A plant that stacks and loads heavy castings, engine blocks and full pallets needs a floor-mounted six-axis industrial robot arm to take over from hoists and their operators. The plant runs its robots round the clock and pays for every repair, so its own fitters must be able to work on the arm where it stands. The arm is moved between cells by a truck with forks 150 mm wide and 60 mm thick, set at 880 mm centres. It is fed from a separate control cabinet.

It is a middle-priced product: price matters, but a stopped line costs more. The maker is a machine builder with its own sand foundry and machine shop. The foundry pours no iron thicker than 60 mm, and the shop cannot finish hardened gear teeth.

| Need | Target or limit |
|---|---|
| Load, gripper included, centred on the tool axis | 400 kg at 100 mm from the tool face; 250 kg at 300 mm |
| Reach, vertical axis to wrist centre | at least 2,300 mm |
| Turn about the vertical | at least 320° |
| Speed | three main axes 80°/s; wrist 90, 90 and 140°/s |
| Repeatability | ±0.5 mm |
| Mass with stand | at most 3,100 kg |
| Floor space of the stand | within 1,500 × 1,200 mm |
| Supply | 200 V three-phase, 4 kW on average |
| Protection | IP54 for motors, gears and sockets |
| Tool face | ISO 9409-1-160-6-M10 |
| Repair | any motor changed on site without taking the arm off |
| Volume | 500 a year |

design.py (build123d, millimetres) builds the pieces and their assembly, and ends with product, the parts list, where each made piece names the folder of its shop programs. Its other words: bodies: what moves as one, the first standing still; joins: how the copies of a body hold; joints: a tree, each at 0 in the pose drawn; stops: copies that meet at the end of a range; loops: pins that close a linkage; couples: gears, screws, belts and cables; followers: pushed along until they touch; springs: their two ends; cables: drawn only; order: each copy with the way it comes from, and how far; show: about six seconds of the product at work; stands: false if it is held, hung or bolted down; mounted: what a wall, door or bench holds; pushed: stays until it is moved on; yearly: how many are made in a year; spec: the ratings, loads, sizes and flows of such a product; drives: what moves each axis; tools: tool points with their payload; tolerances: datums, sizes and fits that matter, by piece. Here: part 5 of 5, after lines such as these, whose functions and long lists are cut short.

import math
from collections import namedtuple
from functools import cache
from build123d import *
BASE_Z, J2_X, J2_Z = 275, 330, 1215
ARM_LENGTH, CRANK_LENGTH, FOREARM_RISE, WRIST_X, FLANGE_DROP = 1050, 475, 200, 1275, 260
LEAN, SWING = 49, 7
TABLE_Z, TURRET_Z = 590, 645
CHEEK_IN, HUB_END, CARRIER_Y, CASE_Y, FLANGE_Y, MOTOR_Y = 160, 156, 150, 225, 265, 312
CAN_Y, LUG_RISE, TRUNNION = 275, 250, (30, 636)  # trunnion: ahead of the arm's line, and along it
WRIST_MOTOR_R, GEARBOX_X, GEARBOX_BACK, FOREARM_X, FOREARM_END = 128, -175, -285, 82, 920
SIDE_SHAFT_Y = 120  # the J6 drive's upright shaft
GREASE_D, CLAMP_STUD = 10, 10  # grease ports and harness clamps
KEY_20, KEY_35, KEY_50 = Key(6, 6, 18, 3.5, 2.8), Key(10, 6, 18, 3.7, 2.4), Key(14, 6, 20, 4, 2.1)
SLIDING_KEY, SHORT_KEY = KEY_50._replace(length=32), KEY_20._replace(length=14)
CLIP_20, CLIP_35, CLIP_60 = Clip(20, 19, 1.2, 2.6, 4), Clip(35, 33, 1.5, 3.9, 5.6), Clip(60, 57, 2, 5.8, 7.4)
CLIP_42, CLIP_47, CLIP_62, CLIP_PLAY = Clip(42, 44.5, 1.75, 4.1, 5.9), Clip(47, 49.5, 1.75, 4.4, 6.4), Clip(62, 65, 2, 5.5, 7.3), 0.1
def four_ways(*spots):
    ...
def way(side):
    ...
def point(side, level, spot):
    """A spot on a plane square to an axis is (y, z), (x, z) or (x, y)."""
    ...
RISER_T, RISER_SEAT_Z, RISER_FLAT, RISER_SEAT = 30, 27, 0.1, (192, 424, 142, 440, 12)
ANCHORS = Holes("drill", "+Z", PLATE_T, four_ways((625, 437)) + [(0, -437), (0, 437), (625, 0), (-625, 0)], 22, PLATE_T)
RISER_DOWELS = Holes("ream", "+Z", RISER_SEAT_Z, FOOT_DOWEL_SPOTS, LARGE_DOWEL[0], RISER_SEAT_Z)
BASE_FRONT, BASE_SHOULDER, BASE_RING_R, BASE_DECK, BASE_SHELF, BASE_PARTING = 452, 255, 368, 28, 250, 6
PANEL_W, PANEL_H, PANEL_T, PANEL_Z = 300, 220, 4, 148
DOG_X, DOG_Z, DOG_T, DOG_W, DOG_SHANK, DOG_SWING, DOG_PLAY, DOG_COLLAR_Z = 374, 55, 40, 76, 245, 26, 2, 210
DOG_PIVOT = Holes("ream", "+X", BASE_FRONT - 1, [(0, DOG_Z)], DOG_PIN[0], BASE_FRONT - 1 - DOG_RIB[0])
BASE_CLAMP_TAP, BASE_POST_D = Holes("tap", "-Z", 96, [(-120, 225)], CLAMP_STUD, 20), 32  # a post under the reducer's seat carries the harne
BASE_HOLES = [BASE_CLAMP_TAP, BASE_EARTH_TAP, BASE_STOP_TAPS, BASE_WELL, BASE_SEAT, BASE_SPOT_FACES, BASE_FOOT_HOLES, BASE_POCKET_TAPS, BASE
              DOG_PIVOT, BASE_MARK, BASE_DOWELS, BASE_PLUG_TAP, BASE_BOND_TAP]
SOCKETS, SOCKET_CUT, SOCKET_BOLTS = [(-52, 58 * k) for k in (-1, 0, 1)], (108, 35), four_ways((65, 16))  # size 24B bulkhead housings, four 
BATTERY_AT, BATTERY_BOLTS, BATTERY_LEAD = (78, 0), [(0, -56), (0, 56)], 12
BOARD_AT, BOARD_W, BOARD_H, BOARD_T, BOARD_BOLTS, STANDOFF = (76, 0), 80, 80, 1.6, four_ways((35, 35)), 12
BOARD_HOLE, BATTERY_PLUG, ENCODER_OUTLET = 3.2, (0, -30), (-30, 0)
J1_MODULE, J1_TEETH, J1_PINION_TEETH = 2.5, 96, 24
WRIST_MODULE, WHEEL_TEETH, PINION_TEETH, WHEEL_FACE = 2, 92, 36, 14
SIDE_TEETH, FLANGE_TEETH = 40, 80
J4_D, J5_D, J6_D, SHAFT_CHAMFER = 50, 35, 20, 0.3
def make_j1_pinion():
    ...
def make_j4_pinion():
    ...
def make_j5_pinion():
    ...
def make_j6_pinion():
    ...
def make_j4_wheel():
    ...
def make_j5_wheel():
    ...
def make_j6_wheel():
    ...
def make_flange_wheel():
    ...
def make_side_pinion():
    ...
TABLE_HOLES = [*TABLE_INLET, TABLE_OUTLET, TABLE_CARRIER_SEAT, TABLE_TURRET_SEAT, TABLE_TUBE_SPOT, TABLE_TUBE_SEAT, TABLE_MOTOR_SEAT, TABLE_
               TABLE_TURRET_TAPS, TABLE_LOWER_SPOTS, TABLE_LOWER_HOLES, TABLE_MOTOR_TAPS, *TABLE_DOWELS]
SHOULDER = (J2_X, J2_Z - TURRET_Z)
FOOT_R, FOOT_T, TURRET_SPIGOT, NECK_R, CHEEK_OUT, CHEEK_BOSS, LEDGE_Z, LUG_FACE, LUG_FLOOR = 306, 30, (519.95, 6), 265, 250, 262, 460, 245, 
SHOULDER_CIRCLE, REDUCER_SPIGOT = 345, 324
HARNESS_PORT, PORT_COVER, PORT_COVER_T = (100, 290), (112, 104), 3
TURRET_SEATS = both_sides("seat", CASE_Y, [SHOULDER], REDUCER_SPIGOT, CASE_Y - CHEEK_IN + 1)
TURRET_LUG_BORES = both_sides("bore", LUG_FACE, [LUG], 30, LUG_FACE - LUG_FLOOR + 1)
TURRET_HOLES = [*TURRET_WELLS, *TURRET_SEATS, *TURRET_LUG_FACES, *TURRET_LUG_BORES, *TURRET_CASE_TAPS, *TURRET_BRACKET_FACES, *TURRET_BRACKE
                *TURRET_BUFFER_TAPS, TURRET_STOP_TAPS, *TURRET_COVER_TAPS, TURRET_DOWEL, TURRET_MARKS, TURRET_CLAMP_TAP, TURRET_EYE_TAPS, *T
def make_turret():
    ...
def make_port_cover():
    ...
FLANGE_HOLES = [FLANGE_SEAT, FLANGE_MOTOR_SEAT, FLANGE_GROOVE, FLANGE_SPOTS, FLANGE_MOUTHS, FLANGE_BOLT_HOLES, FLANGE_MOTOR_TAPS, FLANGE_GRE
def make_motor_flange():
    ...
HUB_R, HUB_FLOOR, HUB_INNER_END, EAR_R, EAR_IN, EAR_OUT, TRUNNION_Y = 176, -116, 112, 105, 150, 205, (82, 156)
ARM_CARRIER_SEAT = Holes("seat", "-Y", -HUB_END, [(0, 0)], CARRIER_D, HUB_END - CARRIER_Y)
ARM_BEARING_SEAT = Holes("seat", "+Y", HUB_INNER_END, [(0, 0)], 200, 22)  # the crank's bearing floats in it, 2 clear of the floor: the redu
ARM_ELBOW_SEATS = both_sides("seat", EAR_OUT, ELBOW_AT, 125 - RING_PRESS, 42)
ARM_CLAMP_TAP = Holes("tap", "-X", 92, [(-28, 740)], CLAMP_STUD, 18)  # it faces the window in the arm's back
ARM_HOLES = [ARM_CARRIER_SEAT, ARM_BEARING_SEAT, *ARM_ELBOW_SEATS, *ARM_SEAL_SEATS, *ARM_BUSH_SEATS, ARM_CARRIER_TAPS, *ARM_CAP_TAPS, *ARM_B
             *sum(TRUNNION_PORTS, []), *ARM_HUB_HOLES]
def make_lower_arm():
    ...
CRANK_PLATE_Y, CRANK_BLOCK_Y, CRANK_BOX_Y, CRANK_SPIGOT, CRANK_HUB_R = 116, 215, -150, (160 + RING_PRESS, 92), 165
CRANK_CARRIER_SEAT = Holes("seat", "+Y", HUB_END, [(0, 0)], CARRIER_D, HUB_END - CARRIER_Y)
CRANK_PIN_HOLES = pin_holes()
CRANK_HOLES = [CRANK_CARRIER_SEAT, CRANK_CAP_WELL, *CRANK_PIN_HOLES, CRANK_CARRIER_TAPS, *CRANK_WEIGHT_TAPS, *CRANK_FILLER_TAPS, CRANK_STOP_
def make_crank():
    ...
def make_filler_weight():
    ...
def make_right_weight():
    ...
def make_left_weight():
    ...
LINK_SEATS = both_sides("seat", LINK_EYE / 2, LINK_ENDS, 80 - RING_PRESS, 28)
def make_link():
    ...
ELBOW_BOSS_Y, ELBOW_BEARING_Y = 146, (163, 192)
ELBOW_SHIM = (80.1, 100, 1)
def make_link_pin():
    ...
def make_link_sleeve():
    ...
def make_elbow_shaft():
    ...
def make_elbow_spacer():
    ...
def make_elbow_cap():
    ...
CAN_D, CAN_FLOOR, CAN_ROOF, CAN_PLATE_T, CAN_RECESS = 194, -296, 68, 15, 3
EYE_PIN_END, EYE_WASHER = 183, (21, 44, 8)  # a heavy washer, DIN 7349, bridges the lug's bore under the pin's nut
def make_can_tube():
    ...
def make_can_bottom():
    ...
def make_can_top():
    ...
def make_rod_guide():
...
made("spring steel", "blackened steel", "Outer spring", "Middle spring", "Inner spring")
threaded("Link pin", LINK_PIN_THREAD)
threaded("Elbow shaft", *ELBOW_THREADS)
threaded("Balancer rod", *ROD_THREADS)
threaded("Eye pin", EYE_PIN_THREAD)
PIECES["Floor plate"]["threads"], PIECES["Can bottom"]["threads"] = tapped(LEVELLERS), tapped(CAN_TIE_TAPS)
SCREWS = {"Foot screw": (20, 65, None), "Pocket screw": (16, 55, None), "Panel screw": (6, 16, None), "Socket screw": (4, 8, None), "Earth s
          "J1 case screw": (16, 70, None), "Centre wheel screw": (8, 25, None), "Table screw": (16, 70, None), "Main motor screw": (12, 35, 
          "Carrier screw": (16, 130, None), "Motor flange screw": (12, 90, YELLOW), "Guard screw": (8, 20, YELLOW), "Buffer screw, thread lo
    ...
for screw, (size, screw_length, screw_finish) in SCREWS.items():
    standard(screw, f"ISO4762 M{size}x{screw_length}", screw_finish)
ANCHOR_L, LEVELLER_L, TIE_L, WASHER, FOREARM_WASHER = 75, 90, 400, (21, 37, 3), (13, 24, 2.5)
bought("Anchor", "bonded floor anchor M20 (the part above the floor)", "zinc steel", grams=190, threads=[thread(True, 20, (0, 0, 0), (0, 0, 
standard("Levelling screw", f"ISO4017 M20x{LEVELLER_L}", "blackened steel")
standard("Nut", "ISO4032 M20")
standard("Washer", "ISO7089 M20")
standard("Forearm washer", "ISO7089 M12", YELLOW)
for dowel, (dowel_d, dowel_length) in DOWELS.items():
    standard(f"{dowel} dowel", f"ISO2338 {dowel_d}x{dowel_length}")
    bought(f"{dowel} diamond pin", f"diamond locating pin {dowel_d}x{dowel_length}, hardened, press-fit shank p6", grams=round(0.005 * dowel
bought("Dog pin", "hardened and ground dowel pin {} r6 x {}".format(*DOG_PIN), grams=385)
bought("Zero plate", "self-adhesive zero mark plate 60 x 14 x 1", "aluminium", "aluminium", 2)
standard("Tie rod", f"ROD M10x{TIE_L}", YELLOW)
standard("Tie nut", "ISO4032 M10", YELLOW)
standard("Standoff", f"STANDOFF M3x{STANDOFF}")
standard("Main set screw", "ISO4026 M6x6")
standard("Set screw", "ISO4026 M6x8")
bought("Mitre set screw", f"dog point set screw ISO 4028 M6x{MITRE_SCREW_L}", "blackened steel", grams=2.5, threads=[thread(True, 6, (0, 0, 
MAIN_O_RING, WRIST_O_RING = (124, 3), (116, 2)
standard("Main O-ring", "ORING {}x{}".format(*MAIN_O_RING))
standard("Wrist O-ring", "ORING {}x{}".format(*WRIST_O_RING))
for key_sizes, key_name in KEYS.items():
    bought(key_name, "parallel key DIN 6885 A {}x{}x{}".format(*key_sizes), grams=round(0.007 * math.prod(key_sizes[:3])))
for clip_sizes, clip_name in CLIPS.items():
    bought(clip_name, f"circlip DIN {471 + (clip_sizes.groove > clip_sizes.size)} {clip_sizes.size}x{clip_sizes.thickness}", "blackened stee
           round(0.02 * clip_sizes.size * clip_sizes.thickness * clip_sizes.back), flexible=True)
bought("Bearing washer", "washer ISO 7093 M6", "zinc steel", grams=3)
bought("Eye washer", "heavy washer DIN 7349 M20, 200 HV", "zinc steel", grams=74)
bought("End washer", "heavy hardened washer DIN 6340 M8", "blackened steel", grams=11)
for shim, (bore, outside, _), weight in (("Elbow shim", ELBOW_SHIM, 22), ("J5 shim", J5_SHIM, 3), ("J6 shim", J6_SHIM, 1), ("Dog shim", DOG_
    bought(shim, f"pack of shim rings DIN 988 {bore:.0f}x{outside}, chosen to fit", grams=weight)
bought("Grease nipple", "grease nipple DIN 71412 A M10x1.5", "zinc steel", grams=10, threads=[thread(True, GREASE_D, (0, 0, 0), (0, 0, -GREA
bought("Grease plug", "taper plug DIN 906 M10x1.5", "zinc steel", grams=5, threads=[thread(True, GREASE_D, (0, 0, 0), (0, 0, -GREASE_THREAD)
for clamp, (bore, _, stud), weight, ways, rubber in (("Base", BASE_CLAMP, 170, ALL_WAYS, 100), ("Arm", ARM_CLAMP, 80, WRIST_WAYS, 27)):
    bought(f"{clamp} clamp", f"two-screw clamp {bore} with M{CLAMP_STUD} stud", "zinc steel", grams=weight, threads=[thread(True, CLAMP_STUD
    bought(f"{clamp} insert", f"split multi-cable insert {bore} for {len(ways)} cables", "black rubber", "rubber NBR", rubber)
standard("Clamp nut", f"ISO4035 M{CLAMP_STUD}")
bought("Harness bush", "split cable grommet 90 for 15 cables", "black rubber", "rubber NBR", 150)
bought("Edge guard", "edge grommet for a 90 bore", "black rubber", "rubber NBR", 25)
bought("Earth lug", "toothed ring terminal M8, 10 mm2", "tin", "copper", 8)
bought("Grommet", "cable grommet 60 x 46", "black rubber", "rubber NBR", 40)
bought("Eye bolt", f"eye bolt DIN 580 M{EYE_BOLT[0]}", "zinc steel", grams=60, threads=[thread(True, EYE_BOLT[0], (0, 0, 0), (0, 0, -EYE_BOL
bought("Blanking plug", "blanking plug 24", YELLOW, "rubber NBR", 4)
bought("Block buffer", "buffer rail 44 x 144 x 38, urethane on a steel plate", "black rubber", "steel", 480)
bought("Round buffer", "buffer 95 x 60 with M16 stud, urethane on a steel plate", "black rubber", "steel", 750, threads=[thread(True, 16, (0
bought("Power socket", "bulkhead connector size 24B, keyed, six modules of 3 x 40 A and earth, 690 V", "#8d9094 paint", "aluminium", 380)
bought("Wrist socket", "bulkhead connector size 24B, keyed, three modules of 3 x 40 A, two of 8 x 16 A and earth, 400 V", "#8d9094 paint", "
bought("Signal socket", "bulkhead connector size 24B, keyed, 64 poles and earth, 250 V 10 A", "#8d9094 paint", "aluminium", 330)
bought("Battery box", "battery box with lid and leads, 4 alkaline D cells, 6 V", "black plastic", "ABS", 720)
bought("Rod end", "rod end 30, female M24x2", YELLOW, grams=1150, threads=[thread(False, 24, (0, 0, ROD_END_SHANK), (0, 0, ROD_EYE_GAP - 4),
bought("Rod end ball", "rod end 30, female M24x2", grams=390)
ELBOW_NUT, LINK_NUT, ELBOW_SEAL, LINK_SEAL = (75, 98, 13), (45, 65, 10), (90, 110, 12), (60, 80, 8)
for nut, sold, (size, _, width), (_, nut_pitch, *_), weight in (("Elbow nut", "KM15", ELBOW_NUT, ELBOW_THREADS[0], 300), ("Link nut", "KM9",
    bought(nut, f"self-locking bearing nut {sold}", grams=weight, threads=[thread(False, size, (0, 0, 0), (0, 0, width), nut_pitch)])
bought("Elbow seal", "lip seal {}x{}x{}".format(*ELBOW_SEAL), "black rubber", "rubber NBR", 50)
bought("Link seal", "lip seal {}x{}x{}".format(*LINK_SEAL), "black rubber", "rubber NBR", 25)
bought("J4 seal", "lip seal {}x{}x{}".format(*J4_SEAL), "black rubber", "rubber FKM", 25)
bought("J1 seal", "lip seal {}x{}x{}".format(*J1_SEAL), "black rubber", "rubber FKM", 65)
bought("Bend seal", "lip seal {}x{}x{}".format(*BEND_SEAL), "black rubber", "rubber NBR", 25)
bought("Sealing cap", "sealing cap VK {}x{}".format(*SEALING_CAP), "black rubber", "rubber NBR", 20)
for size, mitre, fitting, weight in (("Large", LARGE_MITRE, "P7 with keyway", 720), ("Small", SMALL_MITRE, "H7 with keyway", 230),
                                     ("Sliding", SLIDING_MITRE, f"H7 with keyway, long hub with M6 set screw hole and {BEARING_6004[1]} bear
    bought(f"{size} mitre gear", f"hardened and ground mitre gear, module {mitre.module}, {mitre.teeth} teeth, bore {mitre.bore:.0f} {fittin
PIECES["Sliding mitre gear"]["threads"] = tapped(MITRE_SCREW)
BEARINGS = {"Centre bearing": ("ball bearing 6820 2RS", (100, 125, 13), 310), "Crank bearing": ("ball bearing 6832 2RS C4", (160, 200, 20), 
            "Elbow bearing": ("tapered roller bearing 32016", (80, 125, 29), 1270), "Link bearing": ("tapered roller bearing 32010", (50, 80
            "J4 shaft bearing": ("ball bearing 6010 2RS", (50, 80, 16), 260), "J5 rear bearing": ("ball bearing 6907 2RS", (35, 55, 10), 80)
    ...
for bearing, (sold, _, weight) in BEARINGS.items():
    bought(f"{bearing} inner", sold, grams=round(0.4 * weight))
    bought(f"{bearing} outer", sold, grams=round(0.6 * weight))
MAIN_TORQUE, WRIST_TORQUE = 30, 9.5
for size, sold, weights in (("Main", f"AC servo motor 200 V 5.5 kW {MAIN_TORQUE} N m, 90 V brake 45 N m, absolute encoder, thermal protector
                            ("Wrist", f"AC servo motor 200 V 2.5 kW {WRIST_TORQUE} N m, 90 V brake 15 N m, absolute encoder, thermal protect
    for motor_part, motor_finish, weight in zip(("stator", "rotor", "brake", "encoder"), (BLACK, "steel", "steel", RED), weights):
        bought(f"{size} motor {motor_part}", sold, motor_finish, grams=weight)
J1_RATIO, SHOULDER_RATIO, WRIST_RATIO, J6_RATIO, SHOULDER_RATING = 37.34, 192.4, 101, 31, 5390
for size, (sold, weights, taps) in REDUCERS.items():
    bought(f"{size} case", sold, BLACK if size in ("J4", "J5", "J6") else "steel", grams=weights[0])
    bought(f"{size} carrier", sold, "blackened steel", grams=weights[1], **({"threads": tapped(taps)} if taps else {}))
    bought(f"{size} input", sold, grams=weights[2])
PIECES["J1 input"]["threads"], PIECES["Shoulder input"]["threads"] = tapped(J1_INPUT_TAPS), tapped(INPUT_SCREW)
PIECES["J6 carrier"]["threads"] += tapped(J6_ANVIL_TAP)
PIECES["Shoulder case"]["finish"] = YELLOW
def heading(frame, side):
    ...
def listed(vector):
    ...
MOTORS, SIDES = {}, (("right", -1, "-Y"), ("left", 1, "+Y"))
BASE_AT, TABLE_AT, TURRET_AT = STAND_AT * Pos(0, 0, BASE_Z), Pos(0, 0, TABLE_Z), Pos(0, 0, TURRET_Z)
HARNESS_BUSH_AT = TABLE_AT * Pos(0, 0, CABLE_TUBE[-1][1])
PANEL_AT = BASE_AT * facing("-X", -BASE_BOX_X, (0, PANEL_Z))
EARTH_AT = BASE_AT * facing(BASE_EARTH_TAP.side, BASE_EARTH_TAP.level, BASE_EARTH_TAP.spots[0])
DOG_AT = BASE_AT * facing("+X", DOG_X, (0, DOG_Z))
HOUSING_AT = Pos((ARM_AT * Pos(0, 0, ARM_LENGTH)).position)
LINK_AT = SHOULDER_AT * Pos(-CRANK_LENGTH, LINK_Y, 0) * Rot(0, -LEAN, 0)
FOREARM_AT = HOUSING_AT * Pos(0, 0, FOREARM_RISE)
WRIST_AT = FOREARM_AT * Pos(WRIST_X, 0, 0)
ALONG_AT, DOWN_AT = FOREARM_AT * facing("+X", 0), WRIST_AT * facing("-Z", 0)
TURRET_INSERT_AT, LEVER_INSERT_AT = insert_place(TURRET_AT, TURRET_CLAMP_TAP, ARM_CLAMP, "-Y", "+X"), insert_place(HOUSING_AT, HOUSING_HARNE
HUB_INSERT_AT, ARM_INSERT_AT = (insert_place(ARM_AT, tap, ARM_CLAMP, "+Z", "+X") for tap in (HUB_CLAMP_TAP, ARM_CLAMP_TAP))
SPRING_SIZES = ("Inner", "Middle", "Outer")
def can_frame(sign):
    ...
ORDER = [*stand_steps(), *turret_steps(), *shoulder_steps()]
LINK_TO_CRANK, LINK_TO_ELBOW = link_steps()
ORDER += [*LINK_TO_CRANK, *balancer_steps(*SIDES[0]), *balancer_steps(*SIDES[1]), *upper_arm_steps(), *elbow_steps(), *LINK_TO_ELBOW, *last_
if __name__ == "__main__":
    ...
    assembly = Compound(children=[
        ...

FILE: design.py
        PLACES["Harness bush"][0] * make_harness_bush(),  # Harness bush-1
        *[at * make_grease_nipple() for at in PLACES["Grease nipple"]],  # Grease nipple
        *[at * make_set_screw(GREASE_D, GREASE_THREAD) for at in PLACES["Grease plug"]],  # Grease plug
        *[at * make_motor_frame(MAIN_MOTOR) for at in PLACES["Main motor stator"]],  # Main motor stator
        *[at * make_motor_rotor(MAIN_MOTOR) for at in PLACES["Main motor rotor"]],  # Main motor rotor
        *[at * make_motor_brake(MAIN_MOTOR) for at in PLACES["Main motor brake"]],  # Main motor brake
        *[at * make_motor_encoder(MAIN_MOTOR) for at in PLACES["Main motor encoder"]],  # Main motor encoder
        *[at * make_o_ring(*MAIN_O_RING) for at in PLACES["Main O-ring"]],  # Main O-ring
        PLACES["J1 pinion"][0] * make_j1_pinion(),  # J1 pinion-1
        *[at * make_set_screw(6, 6) for at in PLACES["Main set screw"]],  # Main set screw
        *[at * make_cap_screw(*SCREWS["Main motor screw"][:2]) for at in PLACES["Main motor screw"]],  # Main motor screw
        PLACES["Turret"][0] * make_turret(),  # Turret-1
        *[at * make_cap_screw(*SCREWS["Turret screw"][:2]) for at in PLACES["Turret screw"]],  # Turret screw
        *[at * make_block_buffer() for at in PLACES["Block buffer"]],  # Block buffer
        *[at * make_cap_screw(*SCREWS["Buffer screw, thread lock"][:2]) for at in PLACES["Buffer screw, thread lock"]],  # Buffer screw, thread lock
        *[at * make_round_buffer() for at in PLACES["Round buffer"]],  # Round buffer
        *[at * make_port_cover() for at in PLACES["Port cover"]],  # Port cover
        *[at * make_cap_screw(*SCREWS["Cover screw"][:2]) for at in PLACES["Cover screw"]],  # Cover screw
        *[at * make_grommet() for at in PLACES["Grommet"]],  # Grommet
        *[at * make_eye_bolt() for at in PLACES["Eye bolt"]],  # Eye bolt
        PLACES["Lower arm"][0] * make_lower_arm(),  # Lower arm-1
        PLACES["Crank"][0] * make_crank(),  # Crank-1
        PLACES["Crank bearing inner"][0] * make_inner_ring(*BEARINGS["Crank bearing"][1]),  # Crank bearing inner-1
        PLACES["Crank bearing outer"][0] * make_outer_ring(*BEARINGS["Crank bearing"][1]),  # Crank bearing outer-1
        *[at * make_trunnion_bush() for at in PLACES["Trunnion bush"]],  # Trunnion bush
        *[at * make_clamp(*ARM_CLAMP) for at in PLACES["Arm clamp"]],  # Arm clamp
        *[at * make_arm_insert() for at in PLACES["Arm insert"]],  # Arm insert
        *[at * make_shoulder_case() for at in PLACES["Shoulder case"]],  # Shoulder case
        *[at * make_shoulder_carrier() for at in PLACES["Shoulder carrier"]],  # Shoulder carrier
        *[at * make_cap_screw(*SCREWS["Carrier screw"][:2]) for at in PLACES["Carrier screw"]],  # Carrier screw
        *[at * make_motor_flange() for at in PLACES["Motor flange"]],  # Motor flange
        *[at * make_cap_screw(*SCREWS["Motor flange screw"][:2]) for at in PLACES["Motor flange screw"]],  # Motor flange screw
        *[at * make_shoulder_input() for at in PLACES["Shoulder input"]],  # Shoulder input
        PLACES["Link"][0] * make_link(),  # Link-1
        *[at * make_link_pin() for at in PLACES["Link pin"]],  # Link pin
        *[at * make_link_sleeve() for at in PLACES["Link sleeve"]],  # Link sleeve
        *[at * make_inner_ring(*BEARINGS["Link bearing"][1]) for at in PLACES["Link bearing inner"]],  # Link bearing inner
        *[at * make_outer_ring(*BEARINGS["Link bearing"][1]) for at in PLACES["Link bearing outer"]],  # Link bearing outer
        *[at * make_lip_seal(*LINK_SEAL) for at in PLACES["Link seal"]],  # Link seal
        *[at * make_cap_screw(*SCREWS["Link pin screw"][:2]) for at in PLACES["Link pin screw"]],  # Link pin screw
        *[at * make_lock_nut(*LINK_NUT) for at in PLACES["Link nut"]],  # Link nut
        PLACES["Elbow housing"][0] * make_elbow_housing(),  # Elbow housing-1
        PLACES["Forearm"][0] * make_forearm(),  # Forearm-1
        *[at * make_cap_screw(*SCREWS["Forearm screw"][:2]) for at in PLACES["Forearm screw"]],  # Forearm screw
        *[at * make_ring(*FOREARM_WASHER) for at in PLACES["Forearm washer"]],  # Forearm washer
        *[at * make_lip_seal(*J4_SEAL) for at in PLACES["J4 seal"]],  # J4 seal
        *[at * make_ring(*BEARING_WASHER) for at in PLACES["Bearing washer"]],  # Bearing washer
        *[at * make_cap_screw(*SCREWS["Bearing screw"][:2]) for at in PLACES["Bearing screw"]],  # Bearing screw
        PLACES["J4 shaft"][0] * make_j4_shaft(),  # J4 shaft-1
        PLACES["J4 wheel"][0] * make_j4_wheel(),  # J4 wheel-1
        PLACES["J4 shaft bearing inner"][0] * make_inner_ring(*BEARINGS["J4 shaft bearing"][1]),  # J4 shaft bearing inner-1
        PLACES["J4 shaft bearing outer"][0] * make_outer_ring(*BEARINGS["J4 shaft bearing"][1]),  # J4 shaft bearing outer-1
        *[at * make_key(KEY_20) for at in PLACES["Small key"]],  # Small key
        *[at * make_key(KEY_35) for at in PLACES["Middle key"]],  # Middle key
        PLACES["Large key"][0] * make_key(KEY_50),  # Large key-1
        PLACES["Sliding key"][0] * make_key(SLIDING_KEY),  # Sliding key-1
        PLACES["Short key"][0] * make_key(SHORT_KEY),  # Short key-1
        PLACES["J5 shaft"][0] * make_j5_shaft(),  # J5 shaft-1
        PLACES["J5 wheel"][0] * make_j5_wheel(),  # J5 wheel-1
        PLACES["J5 rear bearing inner"][0] * make_inner_ring(*BEARINGS["J5 rear bearing"][1]),  # J5 rear bearing inner-1
        PLACES["J5 rear bearing outer"][0] * make_outer_ring(*BEARINGS["J5 rear bearing"][1]),  # J5 rear bearing outer-1
        *[at * make_inner_ring(*BEARINGS["Steady bearing"][1]) for at in PLACES["Steady bearing inner"]],  # Steady bearing inner
        *[at * make_outer_ring(*BEARINGS["Steady bearing"][1]) for at in PLACES["Steady bearing outer"]],  # Steady bearing outer
        PLACES["J6 shaft"][0] * make_j6_shaft(),  # J6 shaft-1
        PLACES["J6 wheel"][0] * make_j6_wheel(),  # J6 wheel-1
        *[at * make_inner_ring(*BEARINGS["J6 shaft bearing"][1]) for at in PLACES["J6 shaft bearing inner"]],  # J6 shaft bearing inner
        *[at * make_outer_ring(*BEARINGS["J6 shaft bearing"][1]) for at in PLACES["J6 shaft bearing outer"]],  # J6 shaft bearing outer
        PLACES["J6 front bearing inner"][0] * make_inner_ring(*BEARINGS["J6 front bearing"][1]),  # J6 front bearing inner-1
        PLACES["J6 front bearing outer"][0] * make_outer_ring(*BEARINGS["J6 front bearing"][1]),  # J6 front bearing outer-1
        PLACES["Wrist gearbox"][0] * make_wrist_gearbox(),  # Wrist gearbox-1
        *[at * make_cap_screw(*SCREWS["Gearbox screw"][:2]) for at in PLACES["Gearbox screw"]],  # Gearbox screw
        PLACES["J4 case"][0] * make_j4_case(),  # J4 case-1
        PLACES["J4 carrier"][0] * make_j4_carrier(),  # J4 carrier-1
        PLACES["J4 input"][0] * make_j4_input(),  # J4 input-1
        PLACES["Wrist body"][0] * make_wrist_body(),  # Wrist body-1
        PLACES["J5 sleeve"][0] * make_j5_sleeve(),  # J5 sleeve-1
        *[at * make_cap_screw(*SCREWS["J4 case screw"][:2]) for at in PLACES["J4 case screw"]],  # J4 case screw
        PLACES["J5 front bearing inner"][0] * make_inner_ring(*BEARINGS["J5 front bearing"][1]),  # J5 front bearing inner-1
        PLACES["J5 front bearing outer"][0] * make_outer_ring(*BEARINGS["J5 front bearing"][1]),  # J5 front bearing outer-1
        *[at * make_cap_screw(*SCREWS["Wrist body screw"][:2]) for at in PLACES["Wrist body screw"]],  # Wrist body screw
        *[at * make_mitre_gear(LARGE_MITRE) for at in PLACES["Large mitre gear"]],  # Large mitre gear
        PLACES["Sliding mitre gear"][0] * make_mitre_gear(SLIDING_MITRE),  # Sliding mitre gear-1
        PLACES["Mitre set screw"][0] * make_dog_point(),  # Mitre set screw-1
        *[at * make_ring(*J5_SHIM) for at in PLACES["J5 shim"]],  # J5 shim
        *[at * make_ring(*J6_SHIM) for at in PLACES["J6 shim"]],  # J6 shim
        *[at * make_ring(*END_WASHER) for at in PLACES["End washer"]],  # End washer
        *[at * make_cap_screw(*SCREWS["End screw"][:2]) for at in PLACES["End screw"]],  # End screw
        *[at * make_circlip(CLIP_20) for at in PLACES["Circlip 20"]],  # Circlip 20
        *[at * make_circlip(CLIP_35) for at in PLACES["Circlip 35"]],  # Circlip 35
        *[at * make_circlip(CLIP_42) for at in PLACES["Circlip 42"]],  # Circlip 42
        *[at * make_circlip(CLIP_47) for at in PLACES["Circlip 47"]],  # Circlip 47
        *[at * make_circlip(CLIP_62) for at in PLACES["Circlip 62"]],  # Circlip 62
        *[at * make_mitre_gear(SMALL_MITRE) for at in PLACES["Small mitre gear"]],  # Small mitre gear
        PLACES["J5 case"][0] * make_j5_case(),  # J5 case-1
        PLACES["J5 carrier"][0] * make_j5_carrier(),  # J5 carrier-1
        PLACES["J5 input"][0] * make_j5_input(),  # J5 input-1
        *[at * make_cap_screw(*SCREWS["J5 case screw"][:2]) for at in PLACES["J5 case screw"]],  # J5 case screw
        PLACES["J6 housing"][0] * make_j6_housing(),  # J6 housing-1
        PLACES["Cross sleeve"][0] * make_cross_sleeve(),  # Cross sleeve-1
        PLACES["Cross shaft"][0] * make_cross_shaft(),  # Cross shaft-1
        *[at * make_inner_ring(*BEARINGS["Cross bearing"][1]) for at in PLACES["Cross bearing inner"]],  # Cross bearing inner
        *[at * make_outer_ring(*BEARINGS["Cross bearing"][1]) for at in PLACES["Cross bearing outer"]],  # Cross bearing outer
        PLACES["Side pinion"][0] * make_side_pinion(),  # Side pinion-1
        PLACES["Side shaft"][0] * make_side_shaft(),  # Side shaft-1
        PLACES["Side spacer"][0] * make_side_spacer(),  # Side spacer-1
        *[at * make_side_ring() for at in PLACES["Side ring"]],  # Side ring
        PLACES["Sealing cap"][0] * make_sealing_cap(),  # Sealing cap-1
        PLACES["Pinion lower bearing inner"][0] * make_inner_ring(*BEARINGS["Pinion lower bearing"][1]),  # Pinion lower bearing inner-1
        PLACES["Pinion lower bearing outer"][0] * make_outer_ring(*BEARINGS["Pinion lower bearing"][1]),  # Pinion lower bearing outer-1
        PLACES["Pinion upper bearing inner"][0] * make_inner_ring(*BEARINGS["Pinion upper bearing"][1]),  # Pinion upper bearing inner-1
        PLACES["Pinion upper bearing outer"][0] * make_outer_ring(*BEARINGS["Pinion upper bearing"][1]),  # Pinion upper bearing outer-1
        PLACES["J6 case"][0] * make_j6_case(),  # J6 case-1
        PLACES["J6 carrier"][0] * make_j6_carrier(),  # J6 carrier-1
        PLACES["J6 input"][0] * make_j6_input(),  # J6 input-1
        PLACES["Flange wheel"][0] * make_flange_wheel(),  # Flange wheel-1
        PLACES["Bend bearing inner"][0] * make_inner_ring(*BEARINGS["Bend bearing"][1]),  # Bend bearing inner-1
        PLACES["Bend bearing outer"][0] * make_outer_ring(*BEARINGS["Bend bearing"][1]),  # Bend bearing outer-1
        PLACES["Bend seal"][0] * make_lip_seal(*BEND_SEAL),  # Bend seal-1
        PLACES["Side arm"][0] * make_side_arm(),  # Side arm-1
        *[at * make_cap_screw(*SCREWS["Side arm screw"][:2]) for at in PLACES["Side arm screw"]],  # Side arm screw
        *[at * make_cap_screw(*SCREWS["Side foot screw"][:2]) for at in PLACES["Side foot screw"]],  # Side foot screw
        *[at * make_cap_screw(*SCREWS["Wrist cover screw"][:2]) for at in PLACES["Wrist cover screw"]],  # Wrist cover screw
        PLACES["Side cover"][0] * make_side_cover(),  # Side cover-1
        *[at * make_cap_screw(*SCREWS["J6 case screw"][:2]) for at in PLACES["J6 case screw"]],  # J6 case screw
        PLACES["Tool flange"][0] * make_tool_flange(),  # Tool flange-1
        *[at * make_cap_screw(*SCREWS["Tool flange screw"][:2]) for at in PLACES["Tool flange screw"]],  # Tool flange screw
        *[at * make_motor_frame(WRIST_MOTOR) for at in PLACES["Wrist motor stator"]],  # Wrist motor stator
        *[at * make_motor_rotor(WRIST_MOTOR) for at in PLACES["Wrist motor rotor"]],  # Wrist motor rotor
        *[at * make_motor_brake(WRIST_MOTOR) for at in PLACES["Wrist motor brake"]],  # Wrist motor brake
        *[at * make_motor_encoder(WRIST_MOTOR) for at in PLACES["Wrist motor encoder"]],  # Wrist motor encoder
        *[at * make_o_ring(*WRIST_O_RING) for at in PLACES["Wrist O-ring"]],  # Wrist O-ring
        PLACES["J4 pinion"][0] * make_j4_pinion(),  # J4 pinion-1
        *[at * make_set_screw(6, 8) for at in PLACES["Set screw"]],  # Set screw
        *[at * make_cap_screw(*SCREWS["Wrist motor screw"][:2]) for at in PLACES["Wrist motor screw"]],  # Wrist motor screw
        PLACES["J5 pinion"][0] * make_j5_pinion(),  # J5 pinion-1
        PLACES["J6 pinion"][0] * make_j6_pinion(),  # J6 pinion-1
        PLACES["Elbow shaft"][0] * make_elbow_shaft(),  # Elbow shaft-1
        *[at * make_elbow_spacer() for at in PLACES["Elbow spacer"]],  # Elbow spacer
        *[at * make_ring(*ELBOW_SHIM) for at in PLACES["Elbow shim"]],  # Elbow shim
        *[at * make_lip_seal(*ELBOW_SEAL) for at in PLACES["Elbow seal"]],  # Elbow seal
        *[at * make_inner_ring(*BEARINGS["Elbow bearing"][1]) for at in PLACES["Elbow bearing inner"]],  # Elbow bearing inner
        *[at * make_outer_ring(*BEARINGS["Elbow bearing"][1]) for at in PLACES["Elbow bearing outer"]],  # Elbow bearing outer
        *[at * make_lock_nut(*ELBOW_NUT) for at in PLACES["Elbow nut"]],  # Elbow nut
        *[at * make_elbow_cap() for at in PLACES["Elbow cap"]],  # Elbow cap
        *[at * make_cap_screw(*SCREWS["Elbow cap screw"][:2]) for at in PLACES["Elbow cap screw"]],  # Elbow cap screw
        *[at * make_can_tube() for at in PLACES["Can tube"]],  # Can tube
        *[at * make_trunnion_pin() for at in PLACES["Trunnion pin"]],  # Trunnion pin
        *[at * make_can_bottom() for at in PLACES["Can bottom"]],  # Can bottom
        *[at * make_rod_guide() for at in PLACES["Rod guide"]],  # Rod guide
        *[at * make_cap_screw(*SCREWS["Guide screw"][:2]) for at in PLACES["Guide screw"]],  # Guide screw
        *[at * make_balancer_rod() for at in PLACES["Balancer rod"]],  # Balancer rod
        *[at * make_inner_spring() for at in PLACES["Inner spring"]],  # Inner spring
        *[at * make_middle_spring() for at in PLACES["Middle spring"]],  # Middle spring
        *[at * make_outer_spring() for at in PLACES["Outer spring"]],  # Outer spring
        *[at * make_spring_disc() for at in PLACES["Spring disc"]],  # Spring disc
        *[at * make_blanking_plug() for at in PLACES["Blanking plug"]],  # Blanking plug
        *[at * make_can_top() for at in PLACES["Can top"]],  # Can top
        *[at * make_stud(10, TIE_L) for at in PLACES["Tie rod"]],  # Tie rod
        *[at * make_nut(10) for at in PLACES["Tie nut"]],  # Tie nut
        *[at * make_rod_end() for at in PLACES["Rod end"]],  # Rod end
        *[at * make_rod_end_ball() for at in PLACES["Rod end ball"]],  # Rod end ball
        *[at * make_circlip(CLIP_60) for at in PLACES["Circlip 60"]],  # Circlip 60
        *[at * make_eye_spacer() for at in PLACES["Eye spacer"]],  # Eye spacer
        *[at * make_eye_pin() for at in PLACES["Eye pin"]],  # Eye pin
        *[at * make_ring(*EYE_WASHER) for at in PLACES["Eye washer"]],  # Eye washer
        PLACES["Harness guard"][0] * make_harness_guard(),  # Harness guard-1
        *[at * make_cap_screw(*SCREWS["Guard screw"][:2]) for at in PLACES["Guard screw"]],  # Guard screw
        PLACES["Right weight"][0] * make_right_weight(),  # Right weight-1
        *[at * make_filler_weight() for at in PLACES["Filler weight"]],  # Filler weight
        *[at * make_cap_screw(*SCREWS["Right filler screw"][:2]) for at in PLACES["Right filler screw"]],  # Right filler screw
        *[at * make_cap_screw(*SCREWS["Left filler screw"][:2]) for at in PLACES["Left filler screw"]],  # Left filler screw
        *[at * make_cap_screw(*SCREWS["Weight screw"][:2]) for at in PLACES["Weight screw"]],  # Weight screw
        PLACES["Left weight"][0] * make_left_weight(),  # Left weight-1
        PLACES["Hood front"][0] * make_hood_front(),  # Hood front-1
        PLACES["Hood shell"][0] * make_hood_shell(),  # Hood shell-1
        PLACES["Hood back"][0] * make_hood_back(),  # Hood back-1
        *[at * make_hood_strip() for at in PLACES["Hood strip"]],  # Hood strip
        *[at * make_cap_screw(*SCREWS["Hood plate screw"][:2]) for at in PLACES["Hood plate screw"]],  # Hood plate screw
    ])


# ---------------------------------------------------------------- motion
def spot_of(frame, *offset):
    return listed((frame * Pos(*offset or (0, 0, 0))).position)


def hinge(name, on, moves, frame, side, **more):
    return {"name": name, "type": "hinge", "on": on, "moves": moves, "at": spot_of(frame), "axis": listed(heading(frame, side)), **more}


def geared(follows, drive, ratio, follower, driver, **more):
    return {"follows": follows, "drive": drive, "ratio": ratio, "between": [follower, driver], **more}


def reduced(follows, drive, ratio, size, copy=1):
    return geared(follows, drive, ratio, f"{size} input-{copy}", f"{size} carrier-{copy}", unit=True)


# A reducer bears 2.5 times its rating in starts and stops. A shoulder motor then gives 88 N m of its threefold 90, at 56 A
REDUCER_PEAK, SHOULDER_OVERLOAD = 2.5, 3


def drive(axis, torque, ratio, speed, limit, overload=REDUCER_PEAK, **more):
    """The motor's torque through the gearing, to what the reducer bears at most; overload: how many times its rated torque the amplifier lets the motor give."""
    given = round(torque * ratio * EFFICIENCY, -1)
    return {"joint": axis, "by": MOTORS[axis][0][:2], "rated": min(given, limit), "peak": min(overload * given, REDUCER_PEAK * limit), "speed": speed, "brake": True, **more}


EFFICIENCY, PAYLOAD, WRIST_STAGE, SIDE_STAGE, J1_STAGE = 0.8, 400, WHEEL_TEETH / PINION_TEETH, FLANGE_TEETH / SIDE_TEETH, J1_TEETH / J1_PINION_TEETH

JOINTS = [hinge("J1", "stand", "turret", TABLE_AT, "+Z", range=[-180 - SWING, 180 - SWING]),
          hinge("J2", "turret", "lower arm", SHOULDER_AT, "+Y", range=[-1, 114]),
          hinge("J3", "turret", "crank", SHOULDER_AT, "-Y", range=[-120, 25], after={"J2": 97}),  # J2 + J3 must stay from -6 to 109, so no one pose of J2 frees all of J3
          hinge("elbow", "lower arm", "forearm", HOUSING_AT, "-Y"), hinge("link pin", "crank", "link", LINK_AT, "+Y"),
          hinge("J4", "forearm", "wrist", FOREARM_AT * Pos(J4_CASE_X, 0, 0), "+X", range=[-300, 300]),
          hinge("J5", "wrist", "hand", WRIST_AT, "-Y", range=[-30, 210]),
          hinge("J6", "hand", "flange", DOWN_AT * Pos(0, 0, J6_CASE_SEAT), "+Z", range=[-360, 360]),
          hinge("stop dog", "stand", "stop dog", DOG_AT, "+Z", range=[0, 2 * DOG_SWING]),
          hinge("J1 wheel", "turret", "J1 wheel", TABLE_AT, "+Z"),
          *(hinge(f"{axis} rotor", "turret" if axis < "J4" else "forearm", f"{axis} rotor", place, "+Z") for axis, (_, place) in MOTORS.items()),
          hinge("J4 shaft", "forearm", "J4 shaft", FOREARM_AT, "+X"), hinge("J5 shaft", "wrist", "J5 shaft", FOREARM_AT, "+X"), hinge("J6 shaft", "wrist", "J6 shaft", FOREARM_AT, "+X"),
          hinge("J5 input", "wrist", "J5 input", WRIST_AT * Pos(0, -J5_CASE_SEAT, 0), "-Y"), hinge("cross shaft", "hand", "cross shaft", WRIST_AT * Pos(0, SIDE_SHAFT_Y / 2, 0), "+Y"),
          hinge("side pinion", "hand", "side pinion", WRIST_AT * Pos(0, SIDE_SHAFT_Y, HAND_TOP), "-Z"), hinge("J6 input", "hand", "J6 input", DOWN_AT * Pos(0, 0, J6_CASE_SEAT), "+Z")]
LOOPS, SPRINGS = [{"between": ["link", "forearm"], "at": spot_of(LINK_AT, 0, 0, ARM_LENGTH), "axis": [0, 1, 0]}], []
for number, (balancer, towards, _) in enumerate(SIDES, 1):
    frame = can_frame(towards)
    JOINTS += [hinge(f"{balancer} trunnion", "lower arm", f"{balancer} can", frame * Pos(0, CAN_Y - 120, 0), "+Y"),
               {"name": f"{balancer} rod", "type": "slide", "on": f"{balancer} can", "moves": f"{balancer} rod", "at": spot_of(frame, 0, 0, CAN_FLOOR), "axis": listed(-CAN_WAY), "range": [-112, 92]}]
    LOOPS.append({"between": [f"{balancer} rod", "turret"], "at": spot_of(frame, 0, 0, -CAN_REACH), "axis": [0, 1, 0]})
    SPRINGS += [{"copy": f"{size} spring-{number}", "from": [f"{balancer} can", spot_of(frame, 0, 0, CAN_FLOOR)], "to": [f"{balancer} rod", spot_of(frame, 0, 0, CAN_FLOOR + SPRING_FITTED)]} for size in SPRING_SIZES]
COUPLES = [reduced("J1 wheel", "J1", J1_RATIO, "J1"), geared("J1 rotor", "J1 wheel", -J1_STAGE, "J1 pinion-1", "Centre wheel-1"),
           reduced("J2 rotor", "J2", -SHOULDER_RATIO, "Shoulder"), reduced("J3 rotor", "J3", -SHOULDER_RATIO, "Shoulder", 2),
           reduced("J4 shaft", "J4", WRIST_RATIO, "J4"), reduced("J5 input", "J5", WRIST_RATIO, "J5"), reduced("J6 input", "J6", J6_RATIO, "J6"),
           geared("J5 shaft", "J5 input", 1, "Sliding mitre gear-1", "Large mitre gear-1"), geared("side pinion", "J6 input", -SIDE_STAGE, "Side pinion-1", "Flange wheel-1"),
           geared("cross shaft", "side pinion", 1, "Small mitre gear-3", "Small mitre gear-4"), geared("J6 shaft", "cross shaft", 1, "Small mitre gear-1", "Small mitre gear-2"),
           *(geared(f"{axis} rotor", f"{axis} shaft", WRIST_STAGE, f"{axis} pinion-1", f"{axis} wheel-1") for axis in ("J4", "J5", "J6"))]
# The wrist is a differential: J4 carries the two inner shafts round, and J5 rolls the cross shaft's gear on the innermost. The controller turns the J5 motor with J4,
# and the J6 motor with J4 and J5; the couples and "with" each hold one term of those sums
# With that load the counterweights leave J3 2800 N m at most with the tool down, and 4340 with the tool ahead, which is 28 N m at the motor; empty, they outweigh the arm by 2900
DRIVES = [drive("J1", MAIN_TORQUE, J1_RATIO * J1_STAGE, 90, 4900), *(drive(axis, MAIN_TORQUE, SHOULDER_RATIO, 95, SHOULDER_RATING, SHOULDER_OVERLOAD) for axis in ("J2", "J3")),
          drive("J4", WRIST_TORQUE, WRIST_STAGE * WRIST_RATIO, 100, 1570), drive("J5", WRIST_TORQUE, WRIST_STAGE * WRIST_RATIO, 100, 1570, **{"with": "J4"}),
          drive("J6", WRIST_TORQUE, WRIST_STAGE * SIDE_STAGE * J6_RATIO, 160, 980, **{"with": "J5"})]

# ---------------------------------------------------------------- harness
# The controller stands in a cabinet of its own, and feeds the three sockets on the base:
#   servo power for J1 to J3, 3 x 200 V, 19 A rated and 80 A peak each: power socket, two 40 A poles to each phase (18 in all), one power cable to each motor
#   servo power for J4 to J6, 3 x 200 V, 9 A rated and 40 A peak each: wrist socket, one 40 A pole to each phase, one power cable to each motor
#   brakes, 90 V DC 0.5 A each, from the brake relay, which the stop chain opens with the main contactor: wrist socket's 16 A poles, a cable to each main motor, two cores in each wrist power cable
#   encoders, 5 V 0.3 A each, with their serial pairs and the motors' thermal switches: signal socket, one encoder cable to each motor
#   earth: power socket, a wire to the base, and a core in each power cable to the motor's frame; the cabinet holds the breaker and the stop chain
#   encoder back-up, 6 V under 1 mA: battery box, battery board with its fuse, signal socket, two cores in each encoder cable


def cable(d, stops, finish="black rubber"):
    """stops: (body, point) or (body, point, direction); without one it runs from the stop before to the next."""
    spots = [Vector(s[1]) for s in stops]
    ways = [Vector(s[2]) if len(s) > 2 else (spots[k] - spots[k - 1]).normalized() + (spots[k + 1] - spots[k]).normalized() for k, s in enumerate(stops)]
    return {"d": d, "finish": finish, "through": [[s[0], [round(v, 1) for v in p], listed(w.normalized())] for s, p, w in zip(stops, spots, ways)]}


def behind(socket, pole):
    return "stand", spot_of(PANEL_AT, SOCKETS[socket][0] + pole, SOCKETS[socket][1], PANEL_T + SOCKET_BACK), heading(BASE_AT, "+X")


LOOP_END, LOOP_SAG, LOOP_BEND = 140, 20, 44  # the loop in the base, at the middle of the bundle; all of it stays above the feet
HUB_LOOP_DROP = 65  # the wrist's cables bow out under the J2 axis, the shortest row furthest, which leaves them slack when the arm leans forward


def rising(pole, route):
    """From a socket's back through the base's clamp, round a loop under the J1 reducer, up the cable tube to the bush, and over in an arch below the crank.
    Clamp and bush grip each cable. The straight run on the axis takes J1's twist, and the loop gives the length that the outer cables need.
    The cables are of a torsion grade, for 360 degrees a metre either way, and are clamped untwisted with J1 on its zero mark."""
    (d, x, y, angle, arch), (clamp_x, clamp_y), level = route, BASE_CLAMP_TAP.spots[0], BASE_CLAMP_TAP.level - BASE_CLAMP[1]
    floor, mouth = level - LOOP_SAG, HARNESS_BUSH_AT * Pos(x, y, 4) * Rot(0, 0, angle)
    lying = [((clamp_x - 11, clamp_y - y), level, "+X"), ((clamp_x + 11, clamp_y - y), level, "+X"), ((LOOP_END, clamp_y - y), level, "+X"),
             ((LOOP_END + clamp_y / 2 - y, clamp_y / 2), level - LOOP_SAG / 2, "-Y"), ((LOOP_END, y), floor, "-X"), ((LOOP_BEND, y), floor, "-X")]
    return [behind({POWER_D: 0, ENCODER_D: 2}.get(d, 1), pole), *(("stand", spot_of(BASE_AT, *spot, z + x), heading(BASE_AT, side)) for spot, z, side in lying),
            ("stand", spot_of(BASE_AT, x, y, floor + LOOP_BEND), (0, 0, 1)), ("turret", spot_of(HARNESS_BUSH_AT, x, y, -HARNESS_BUSH_H - 1), (0, 0, 1)),
            ("turret", spot_of(mouth), (0, 0, 1)), ("turret", spot_of(mouth, arch, 0, arch), heading(mouth, "+X"))]


def plugged(axis, plug):
    place = MOTORS[axis][1]
    return "turret", spot_of(place, 0, -plug[2], plug[1]), heading(place, "+Y")


def j1_cable(route, plug, pole):
    end = plugged("J1", plug)
    x, y, z = end[1]
    return cable(route[0], [*rising(pole, route), ("turret", (x - 50, y - 42, z), (1, 0, 0)), end])


def shoulder_cable(route, plug, pole, axis, across, loop):
    """Out through the cheek, round a hanging loop and up to the motor."""
    end = plugged(axis, plug)
    sign, (x, y, z) = math.copysign(1, end[1][1]), end[1]
    px, pz, out = HARNESS_PORT[0] + across[0], TURRET_Z + HARNESS_PORT[1] + across[1], CHEEK_OUT + 50 + loop
    hanging = [("turret", (px + 15, sign * out, pz - 70), (0.2, 0, -1)), ("turret", (px + 70, sign * (out + 10), pz - 150), (1, 0, 0)), ("turret", (px + 125, sign * (out + 20), pz - 70), (0.2, sign * 0.2, 1))]
    return cable(route[0], [*rising(pole, route), ("turret", (px, sign * 215, pz), (0, sign, 0)), ("turret", (px, sign * (CHEEK_OUT + 8), pz), (0, sign, 0)),
                     *hanging, ("turret", (x - 40, y - sign * 45, z - 80)), end])


def wrist_cable(route, axis, pole, row, layer):
    """Past the J1 motor to the turret's clamp, in a loop through the hub's slot, up the lower arm, and in a second loop into the hood."""
    y, lift, place, clamp_y = ROW_PITCH * row, LAYER_OFFSET * layer, MOTORS[axis][1], ARM_CLAMP_TAP.spots[0][0]
    in_arm = lambda x, across, z: spot_of(ARM_AT, x + lift, across + y, z)
    gripped = lambda body, insert: [(body, spot_of(insert, lift, y, sign * (CLAMP_W / 2 + 1)), heading(insert, "+Z")) for sign in (-1, 1)]
    end = Vector(spot_of(place, REAR_PLUG_R * (layer > 0), -REAR_PLUG_R * (layer < 0), WRIST_MOTOR.boss_end + 3))
    return cable(route[0], [*rising(pole, route), ("turret", (125 - y, 122 + lift, 940 + y)), *gripped("turret", TURRET_INSERT_AT),
                     ("turret", (250 + lift, y - 62, 1050 - lift), (0.8, 0, 0.6)), ("turret", (J2_X + lift + y / 2, HUB_INSERT_AT.position.Y + y, J2_Z - HUB_LOOP_DROP), (0, 0, 1)),
                     *gripped("lower arm", HUB_INSERT_AT), ("lower arm", in_arm(5, -68, 200)),
                     ("lower arm", in_arm(45, clamp_y - 8, 560)), *gripped("lower arm", ARM_INSERT_AT),
                     ("lower arm", spot_of(ARM_AT, -10, clamp_y + y, 830 + lift)), ("lower arm", in_arm(-130, clamp_y, 860)),
                     ("forearm", spot_of(HOUSING_AT, -130, y - 28, lift - 125)), *gripped("forearm", LEVER_INSERT_AT), ("forearm", spot_of(HOUSING_AT, -375, y - 28, lift - 14), (-1, 0, 0.2)), ("forearm", spot_of(HOUSING_AT, -440 + lift, y - 34, 66 + lift)),
                     ("forearm", (end.X - 20, (end.Y + y - 34) / 2, HOUSING_AT.position.Z + 90 + lift)), ("forearm", end - (38, 0, 38), (0, 0, 1)), ("forearm", end, (1, 0, 0))])


PLUGS = (POWER_PLUG, BRAKE_PLUG, ENCODER_PLUG)
CABLES = [j1_cable(*run) for run in zip(WAYS["J1"], PLUGS, (45, 33, 45))]
for shoulder, towards, first in (("J2", -1, 20), ("J3", 1, -45)):
    CABLES += [shoulder_cable(route, plug, pole, shoulder, across, loop)
               for route, plug, pole, across, loop in zip(WAYS[shoulder], PLUGS, (first, first + towards * 12, first), ((-8, 0), (8, -9), (8, 7)), (0, 14, 26))]
for number, wrist_axis in enumerate(("J4", "J5", "J6")):
    CABLES += [wrist_cable(route, wrist_axis, -3 - 10 * number, number - 1, layer) for route, layer in zip(WAYS[wrist_axis], (-1, 1))]
CABLES.append(cable(EARTH_D, [behind(0, -48), ("stand", spot_of(EARTH_AT, 6 - LUG_REACH, 0, 4.6), heading(BASE_AT, "+X"))], "#7fae1b plastic"))
on_panel = lambda x, y, z: spot_of(PANEL_AT, x, y, z)
BOARD_FACE = PANEL_T - STANDOFF - BOARD_T
CABLES += [cable(LEAD_D, [("stand", on_panel(*BATTERY_AT, PANEL_T + 8), heading(PANEL_AT, "-Z")), ("stand", on_panel(*BATTERY_AT, PANEL_T), heading(PANEL_AT, "-Z")), ("stand", on_panel(BOARD_AT[0], 14, -3.5), heading(PANEL_AT, "+Y")), ("stand", on_panel(BOARD_AT[0], 44, -3.5), heading(PANEL_AT, "+Y")), ("stand", on_panel(BOARD_AT[0], 58, -16), heading(PANEL_AT, "-Z")),
                          ("stand", on_panel(BOARD_AT[0], 44, -34), heading(PANEL_AT, "-Y")), ("stand", on_panel(BOARD_AT[0], -BATTERY_PLUG[1], BOARD_FACE), heading(PANEL_AT, "+Z"))]),
           cable(LEAD_D, [("stand", on_panel(BOARD_AT[0] + ENCODER_OUTLET[0], 0, BOARD_FACE), heading(PANEL_AT, "-Z")), ("stand", on_panel(22, 35, -45)), ("stand", on_panel(SOCKETS[2][0] + 48, SOCKETS[2][1] + 10, PANEL_T + SOCKET_BACK), heading(PANEL_AT, "+Z"))])]

# Seats and dowel holes are bored or reamed to H7, and those that press a bearing to JS7 about the size drawn; the castings' spigots are cut to h7
SEATED = {"Riser plate": [RISER_DOWELS], "Base": BASE_HOLES, "Table": TABLE_HOLES, "Turret": TURRET_HOLES, "Motor flange": FLANGE_HOLES, "Lower arm": ARM_HOLES, "Crank": CRANK_HOLES, "Link": LINK_SEATS,
          "Elbow housing": HOUSING_HOLES, "Wrist gearbox": GEARBOX_HOLES, "Forearm": FOREARM_HOLES, "Wrist body": BODY_HOLES, "Side arm": SIDE_HOLES, "J6 housing": HAND_HOLES, "Tool flange": [TOOL_PIN, TOOL_DOWEL]}
# At the shoulder, a reducer's seat is the datum of each casting, and the seat across from it is held to that: diameter of the zone that holds that one's axis.
# The C4 play of the crank's bearing takes up the usual error; all errors together put about 10 kN on it, a sixth of its static rating
IN_LINE = [(TURRET_SEATS[1], 0.1), (ARM_BEARING_SEAT, 0.15)]


def toleranced(h, spot):
    d = h.d[1] if h.kind == "rim" else h.d
    zone = [zone for holes, zone in IN_LINE if holes is h]
    inside = (BASE_FRONT - DOG_X - DOG_T if h is DOG_PIVOT else h.depth) / 2  # the lever's slot parts its pivot in two
    return {"at": listed(point(h.side, h.level, spot) - way(h.side) * inside), "d": d, "size": "H7" if d == round(d, 1) else "JS7", **({"position": zone[0]} if zone else {})}


TOLERANCES = {name: {"general": "ISO 2768-mK", "features": [toleranced(h, s) for h in holes if h.kind in ("seat", "rim", "ream", "dowel") for s in h.spots]} for name, holes in SEATED.items()}
TOOL_RECESS_R, TOOL_RECESS_H = TOOL_FLANGE[1]
for name, centre, round_d, band in (("Turret", (0, 0, -TURRET_SPIGOT[1] / 2), TURRET_SPIGOT[0], "h7"), ("Forearm", (FOREARM_X - FOREARM_SPIGOT[1] / 2, 0, 0), FOREARM_SPIGOT[0], "h7"),
                                    ("Elbow housing", (GEARBOX_X - GEARBOX_SPIGOT[1] / 2, 0, FOREARM_RISE), GEARBOX_SPIGOT[0], "h7"), ("Crank", (0, HUB_INNER_END - 10, 0), CRANK_SPIGOT[0], [-0.02, 0.025]),
                                    ("Tool flange", (0, 0, TOOL_RECESS_H / 2), 2 * TOOL_RECESS_R, "H7")):
    TOLERANCES[name]["features"].append({"at": list(centre), "d": round_d, "size": band})
TOLERANCES["Crank"]["features"][-1]["position"] = 0.08
for name, seat, face_r, third in (("Turret", TURRET_SEATS[0], REDUCER_SPIGOT / 2 + 3, TURRET_LUG_BORES[0]), ("Lower arm", ARM_CARRIER_SEAT, 100, ARM_ELBOW_SEATS[0]), ("Crank", CRANK_CARRIER_SEAT, 100, CRANK_PIN_HOLES[0])):
    (u, v), floor = seat.spots[0], seat.depth * (face_r < seat.d / 2)
    on_skin = lambda h: point(h.side, h.level, (h.spots[0][0] + h.d / 2, h.spots[0][1])) - way(h.side) * (h.depth / 2)
    TOLERANCES[name]["datums"] = [listed(p) for p in (point(seat.side, seat.level, (u, v + face_r)) - way(seat.side) * floor, on_skin(seat), on_skin(third))]
# The faces that the elbow's shims make good, and those that place arm and crank sideways
for name, at, band in (("Lower arm", (0, ELBOW_BEARING_Y[0], ARM_LENGTH + 59), 0.1), ("Elbow housing", (0, ELBOW_BOSS_Y, 49), 0.1), ("Turret", (J2_X + 164, CASE_Y, SHOULDER[1] + 20), 0.15)):
    TOLERANCES[name]["features"] += [{"at": [at[0], sign * at[1], at[2]], "place": band} for sign in (-1, 1)]
# The riser's four seats, and the faces whose errors the mitre gears' shims make good: each chain stays within 0.6 at worst, and a pack reaches 0.7 either way
PLACED = {"Riser plate": (RISER_FLAT, [(x, y, RISER_SEAT_Z) for x, y in four_ways((300, 250))]),
          "Elbow housing": (0.1, [(FOREARM_X, 0, FOREARM_RISE + 90), (HOUSING_SEAL_SEAT.level, 0, FOREARM_RISE + 38.5)]), "Forearm": (0.1, [(x, 0, 100) for x in (FOREARM_X, FOREARM_END)]),
          "Wrist body": (0.05, [(0, BODY_RIGHT, 99), (J4_CARRIER_X, 0, 50), (BODY_SLEEVE_SEAT.level, 0, 40)]), "Side arm": (0.05, [(0, J5_CARRIER_Y, 20), (0, SIDE_IN, -115)]),
          "J6 housing": (0.1, [(0, SIDE_IN, -145), (0, CROSS_WALL[1], 42), (22.5, SIDE_SHAFT_Y, HAND_UPPER_SEAT.level)]),
          "J5 sleeve": (0.05, [(40, 0, BODY_SLEEVE_SEAT.level), (28, 0, -J5_BEARING_AT - BEARING_6007[2])]), "Cross sleeve": (0.05, [(42, 0, CROSS_WALL[1]), (22, 0, J6_BEARING_AT)]),
          "J5 shaft": (0.1, [(0, J5_D / 2 - 0.5, WRIST_X - J5_CLIP_AT)]), "J6 shaft": (0.1, [(0, J6_D / 2 - 0.3, WRIST_X - J6_CLIP_AT)])}
for name, (band, faces) in PLACED.items():
    TOLERANCES.setdefault(name, {"general": "ISO 2768-mK", "features": []})["features"] += [{"at": list(at), "place": band} for at in faces]
TOLERANCES["J5 sleeve"]["features"].append({"at": [0, 0, BODY_SLEEVE_SEAT.level + BODY_SLEEVE_SEAT.depth / 2], "d": J5_SLEEVE_D, "size": [-0.02, 0.02]})
TOLERANCES["together"] = [["Side arm", "J6 housing"]]

product = {
    "name": "Six-axis parallel-link industrial robot arm, 400 kg payload",
    "yearly": 500,
    "pieces": PIECES,
    "bodies": BODIES,
    "joins": JOINS,
    "joints": JOINTS,
    "loops": LOOPS,
    "couples": COUPLES,
    "followers": [{"joint": "stop dog", "between": ["Dog head-1", "Round buffer-1", "Round buffer-2"], "pushed": True}],
    "stops": [{"joint": "stop dog", "at": at, "between": ["Stop dog-1", "Base-1"]} for at in (0, 2 * DOG_SWING)],
    "springs": SPRINGS,
    "drives": DRIVES,
    "tools": [{"on": "Tool flange-1", "at": spot_of(WRIST_AT, 0, 0, -FLANGE_DROP), "payload_kg": PAYLOAD}],
    "cables": CABLES,
    "tolerances": TOLERANCES,
    "order": ORDER,
    "stands": False,
    "mounted": ["Floor plate-1", *(f"Anchor-{k + 1}" for k in range(len(ANCHORS.spots)))],
    "show": [{"move": {"J2": 85, "J3": -20, "J5": 20}, "seconds": 1.5}, {"move": {"J2": 50, "J3": 5, "J5": 85}, "seconds": 1}, {"move": {"J1": -90, "J4": 90, "J6": 180}, "seconds": 1.5},
             {"move": {"J2": 80, "J3": -15, "J4": 0, "J5": 15}, "seconds": 1}, {"move": {"J1": 0, "J2": 0, "J3": 0, "J5": 0, "J6": 0}, "seconds": 1.5}],
    # IP54 is that of motors, gear rooms and sockets; base, turret and hood are open, and the battery board is lacquered
    "spec": {"grams": 2480000, "volts": 200, "watts": 4000, "ip": 54, "flows": list(FLOWS.values()), "mates": [["Tool flange-1", "PCD 160"]]},
}
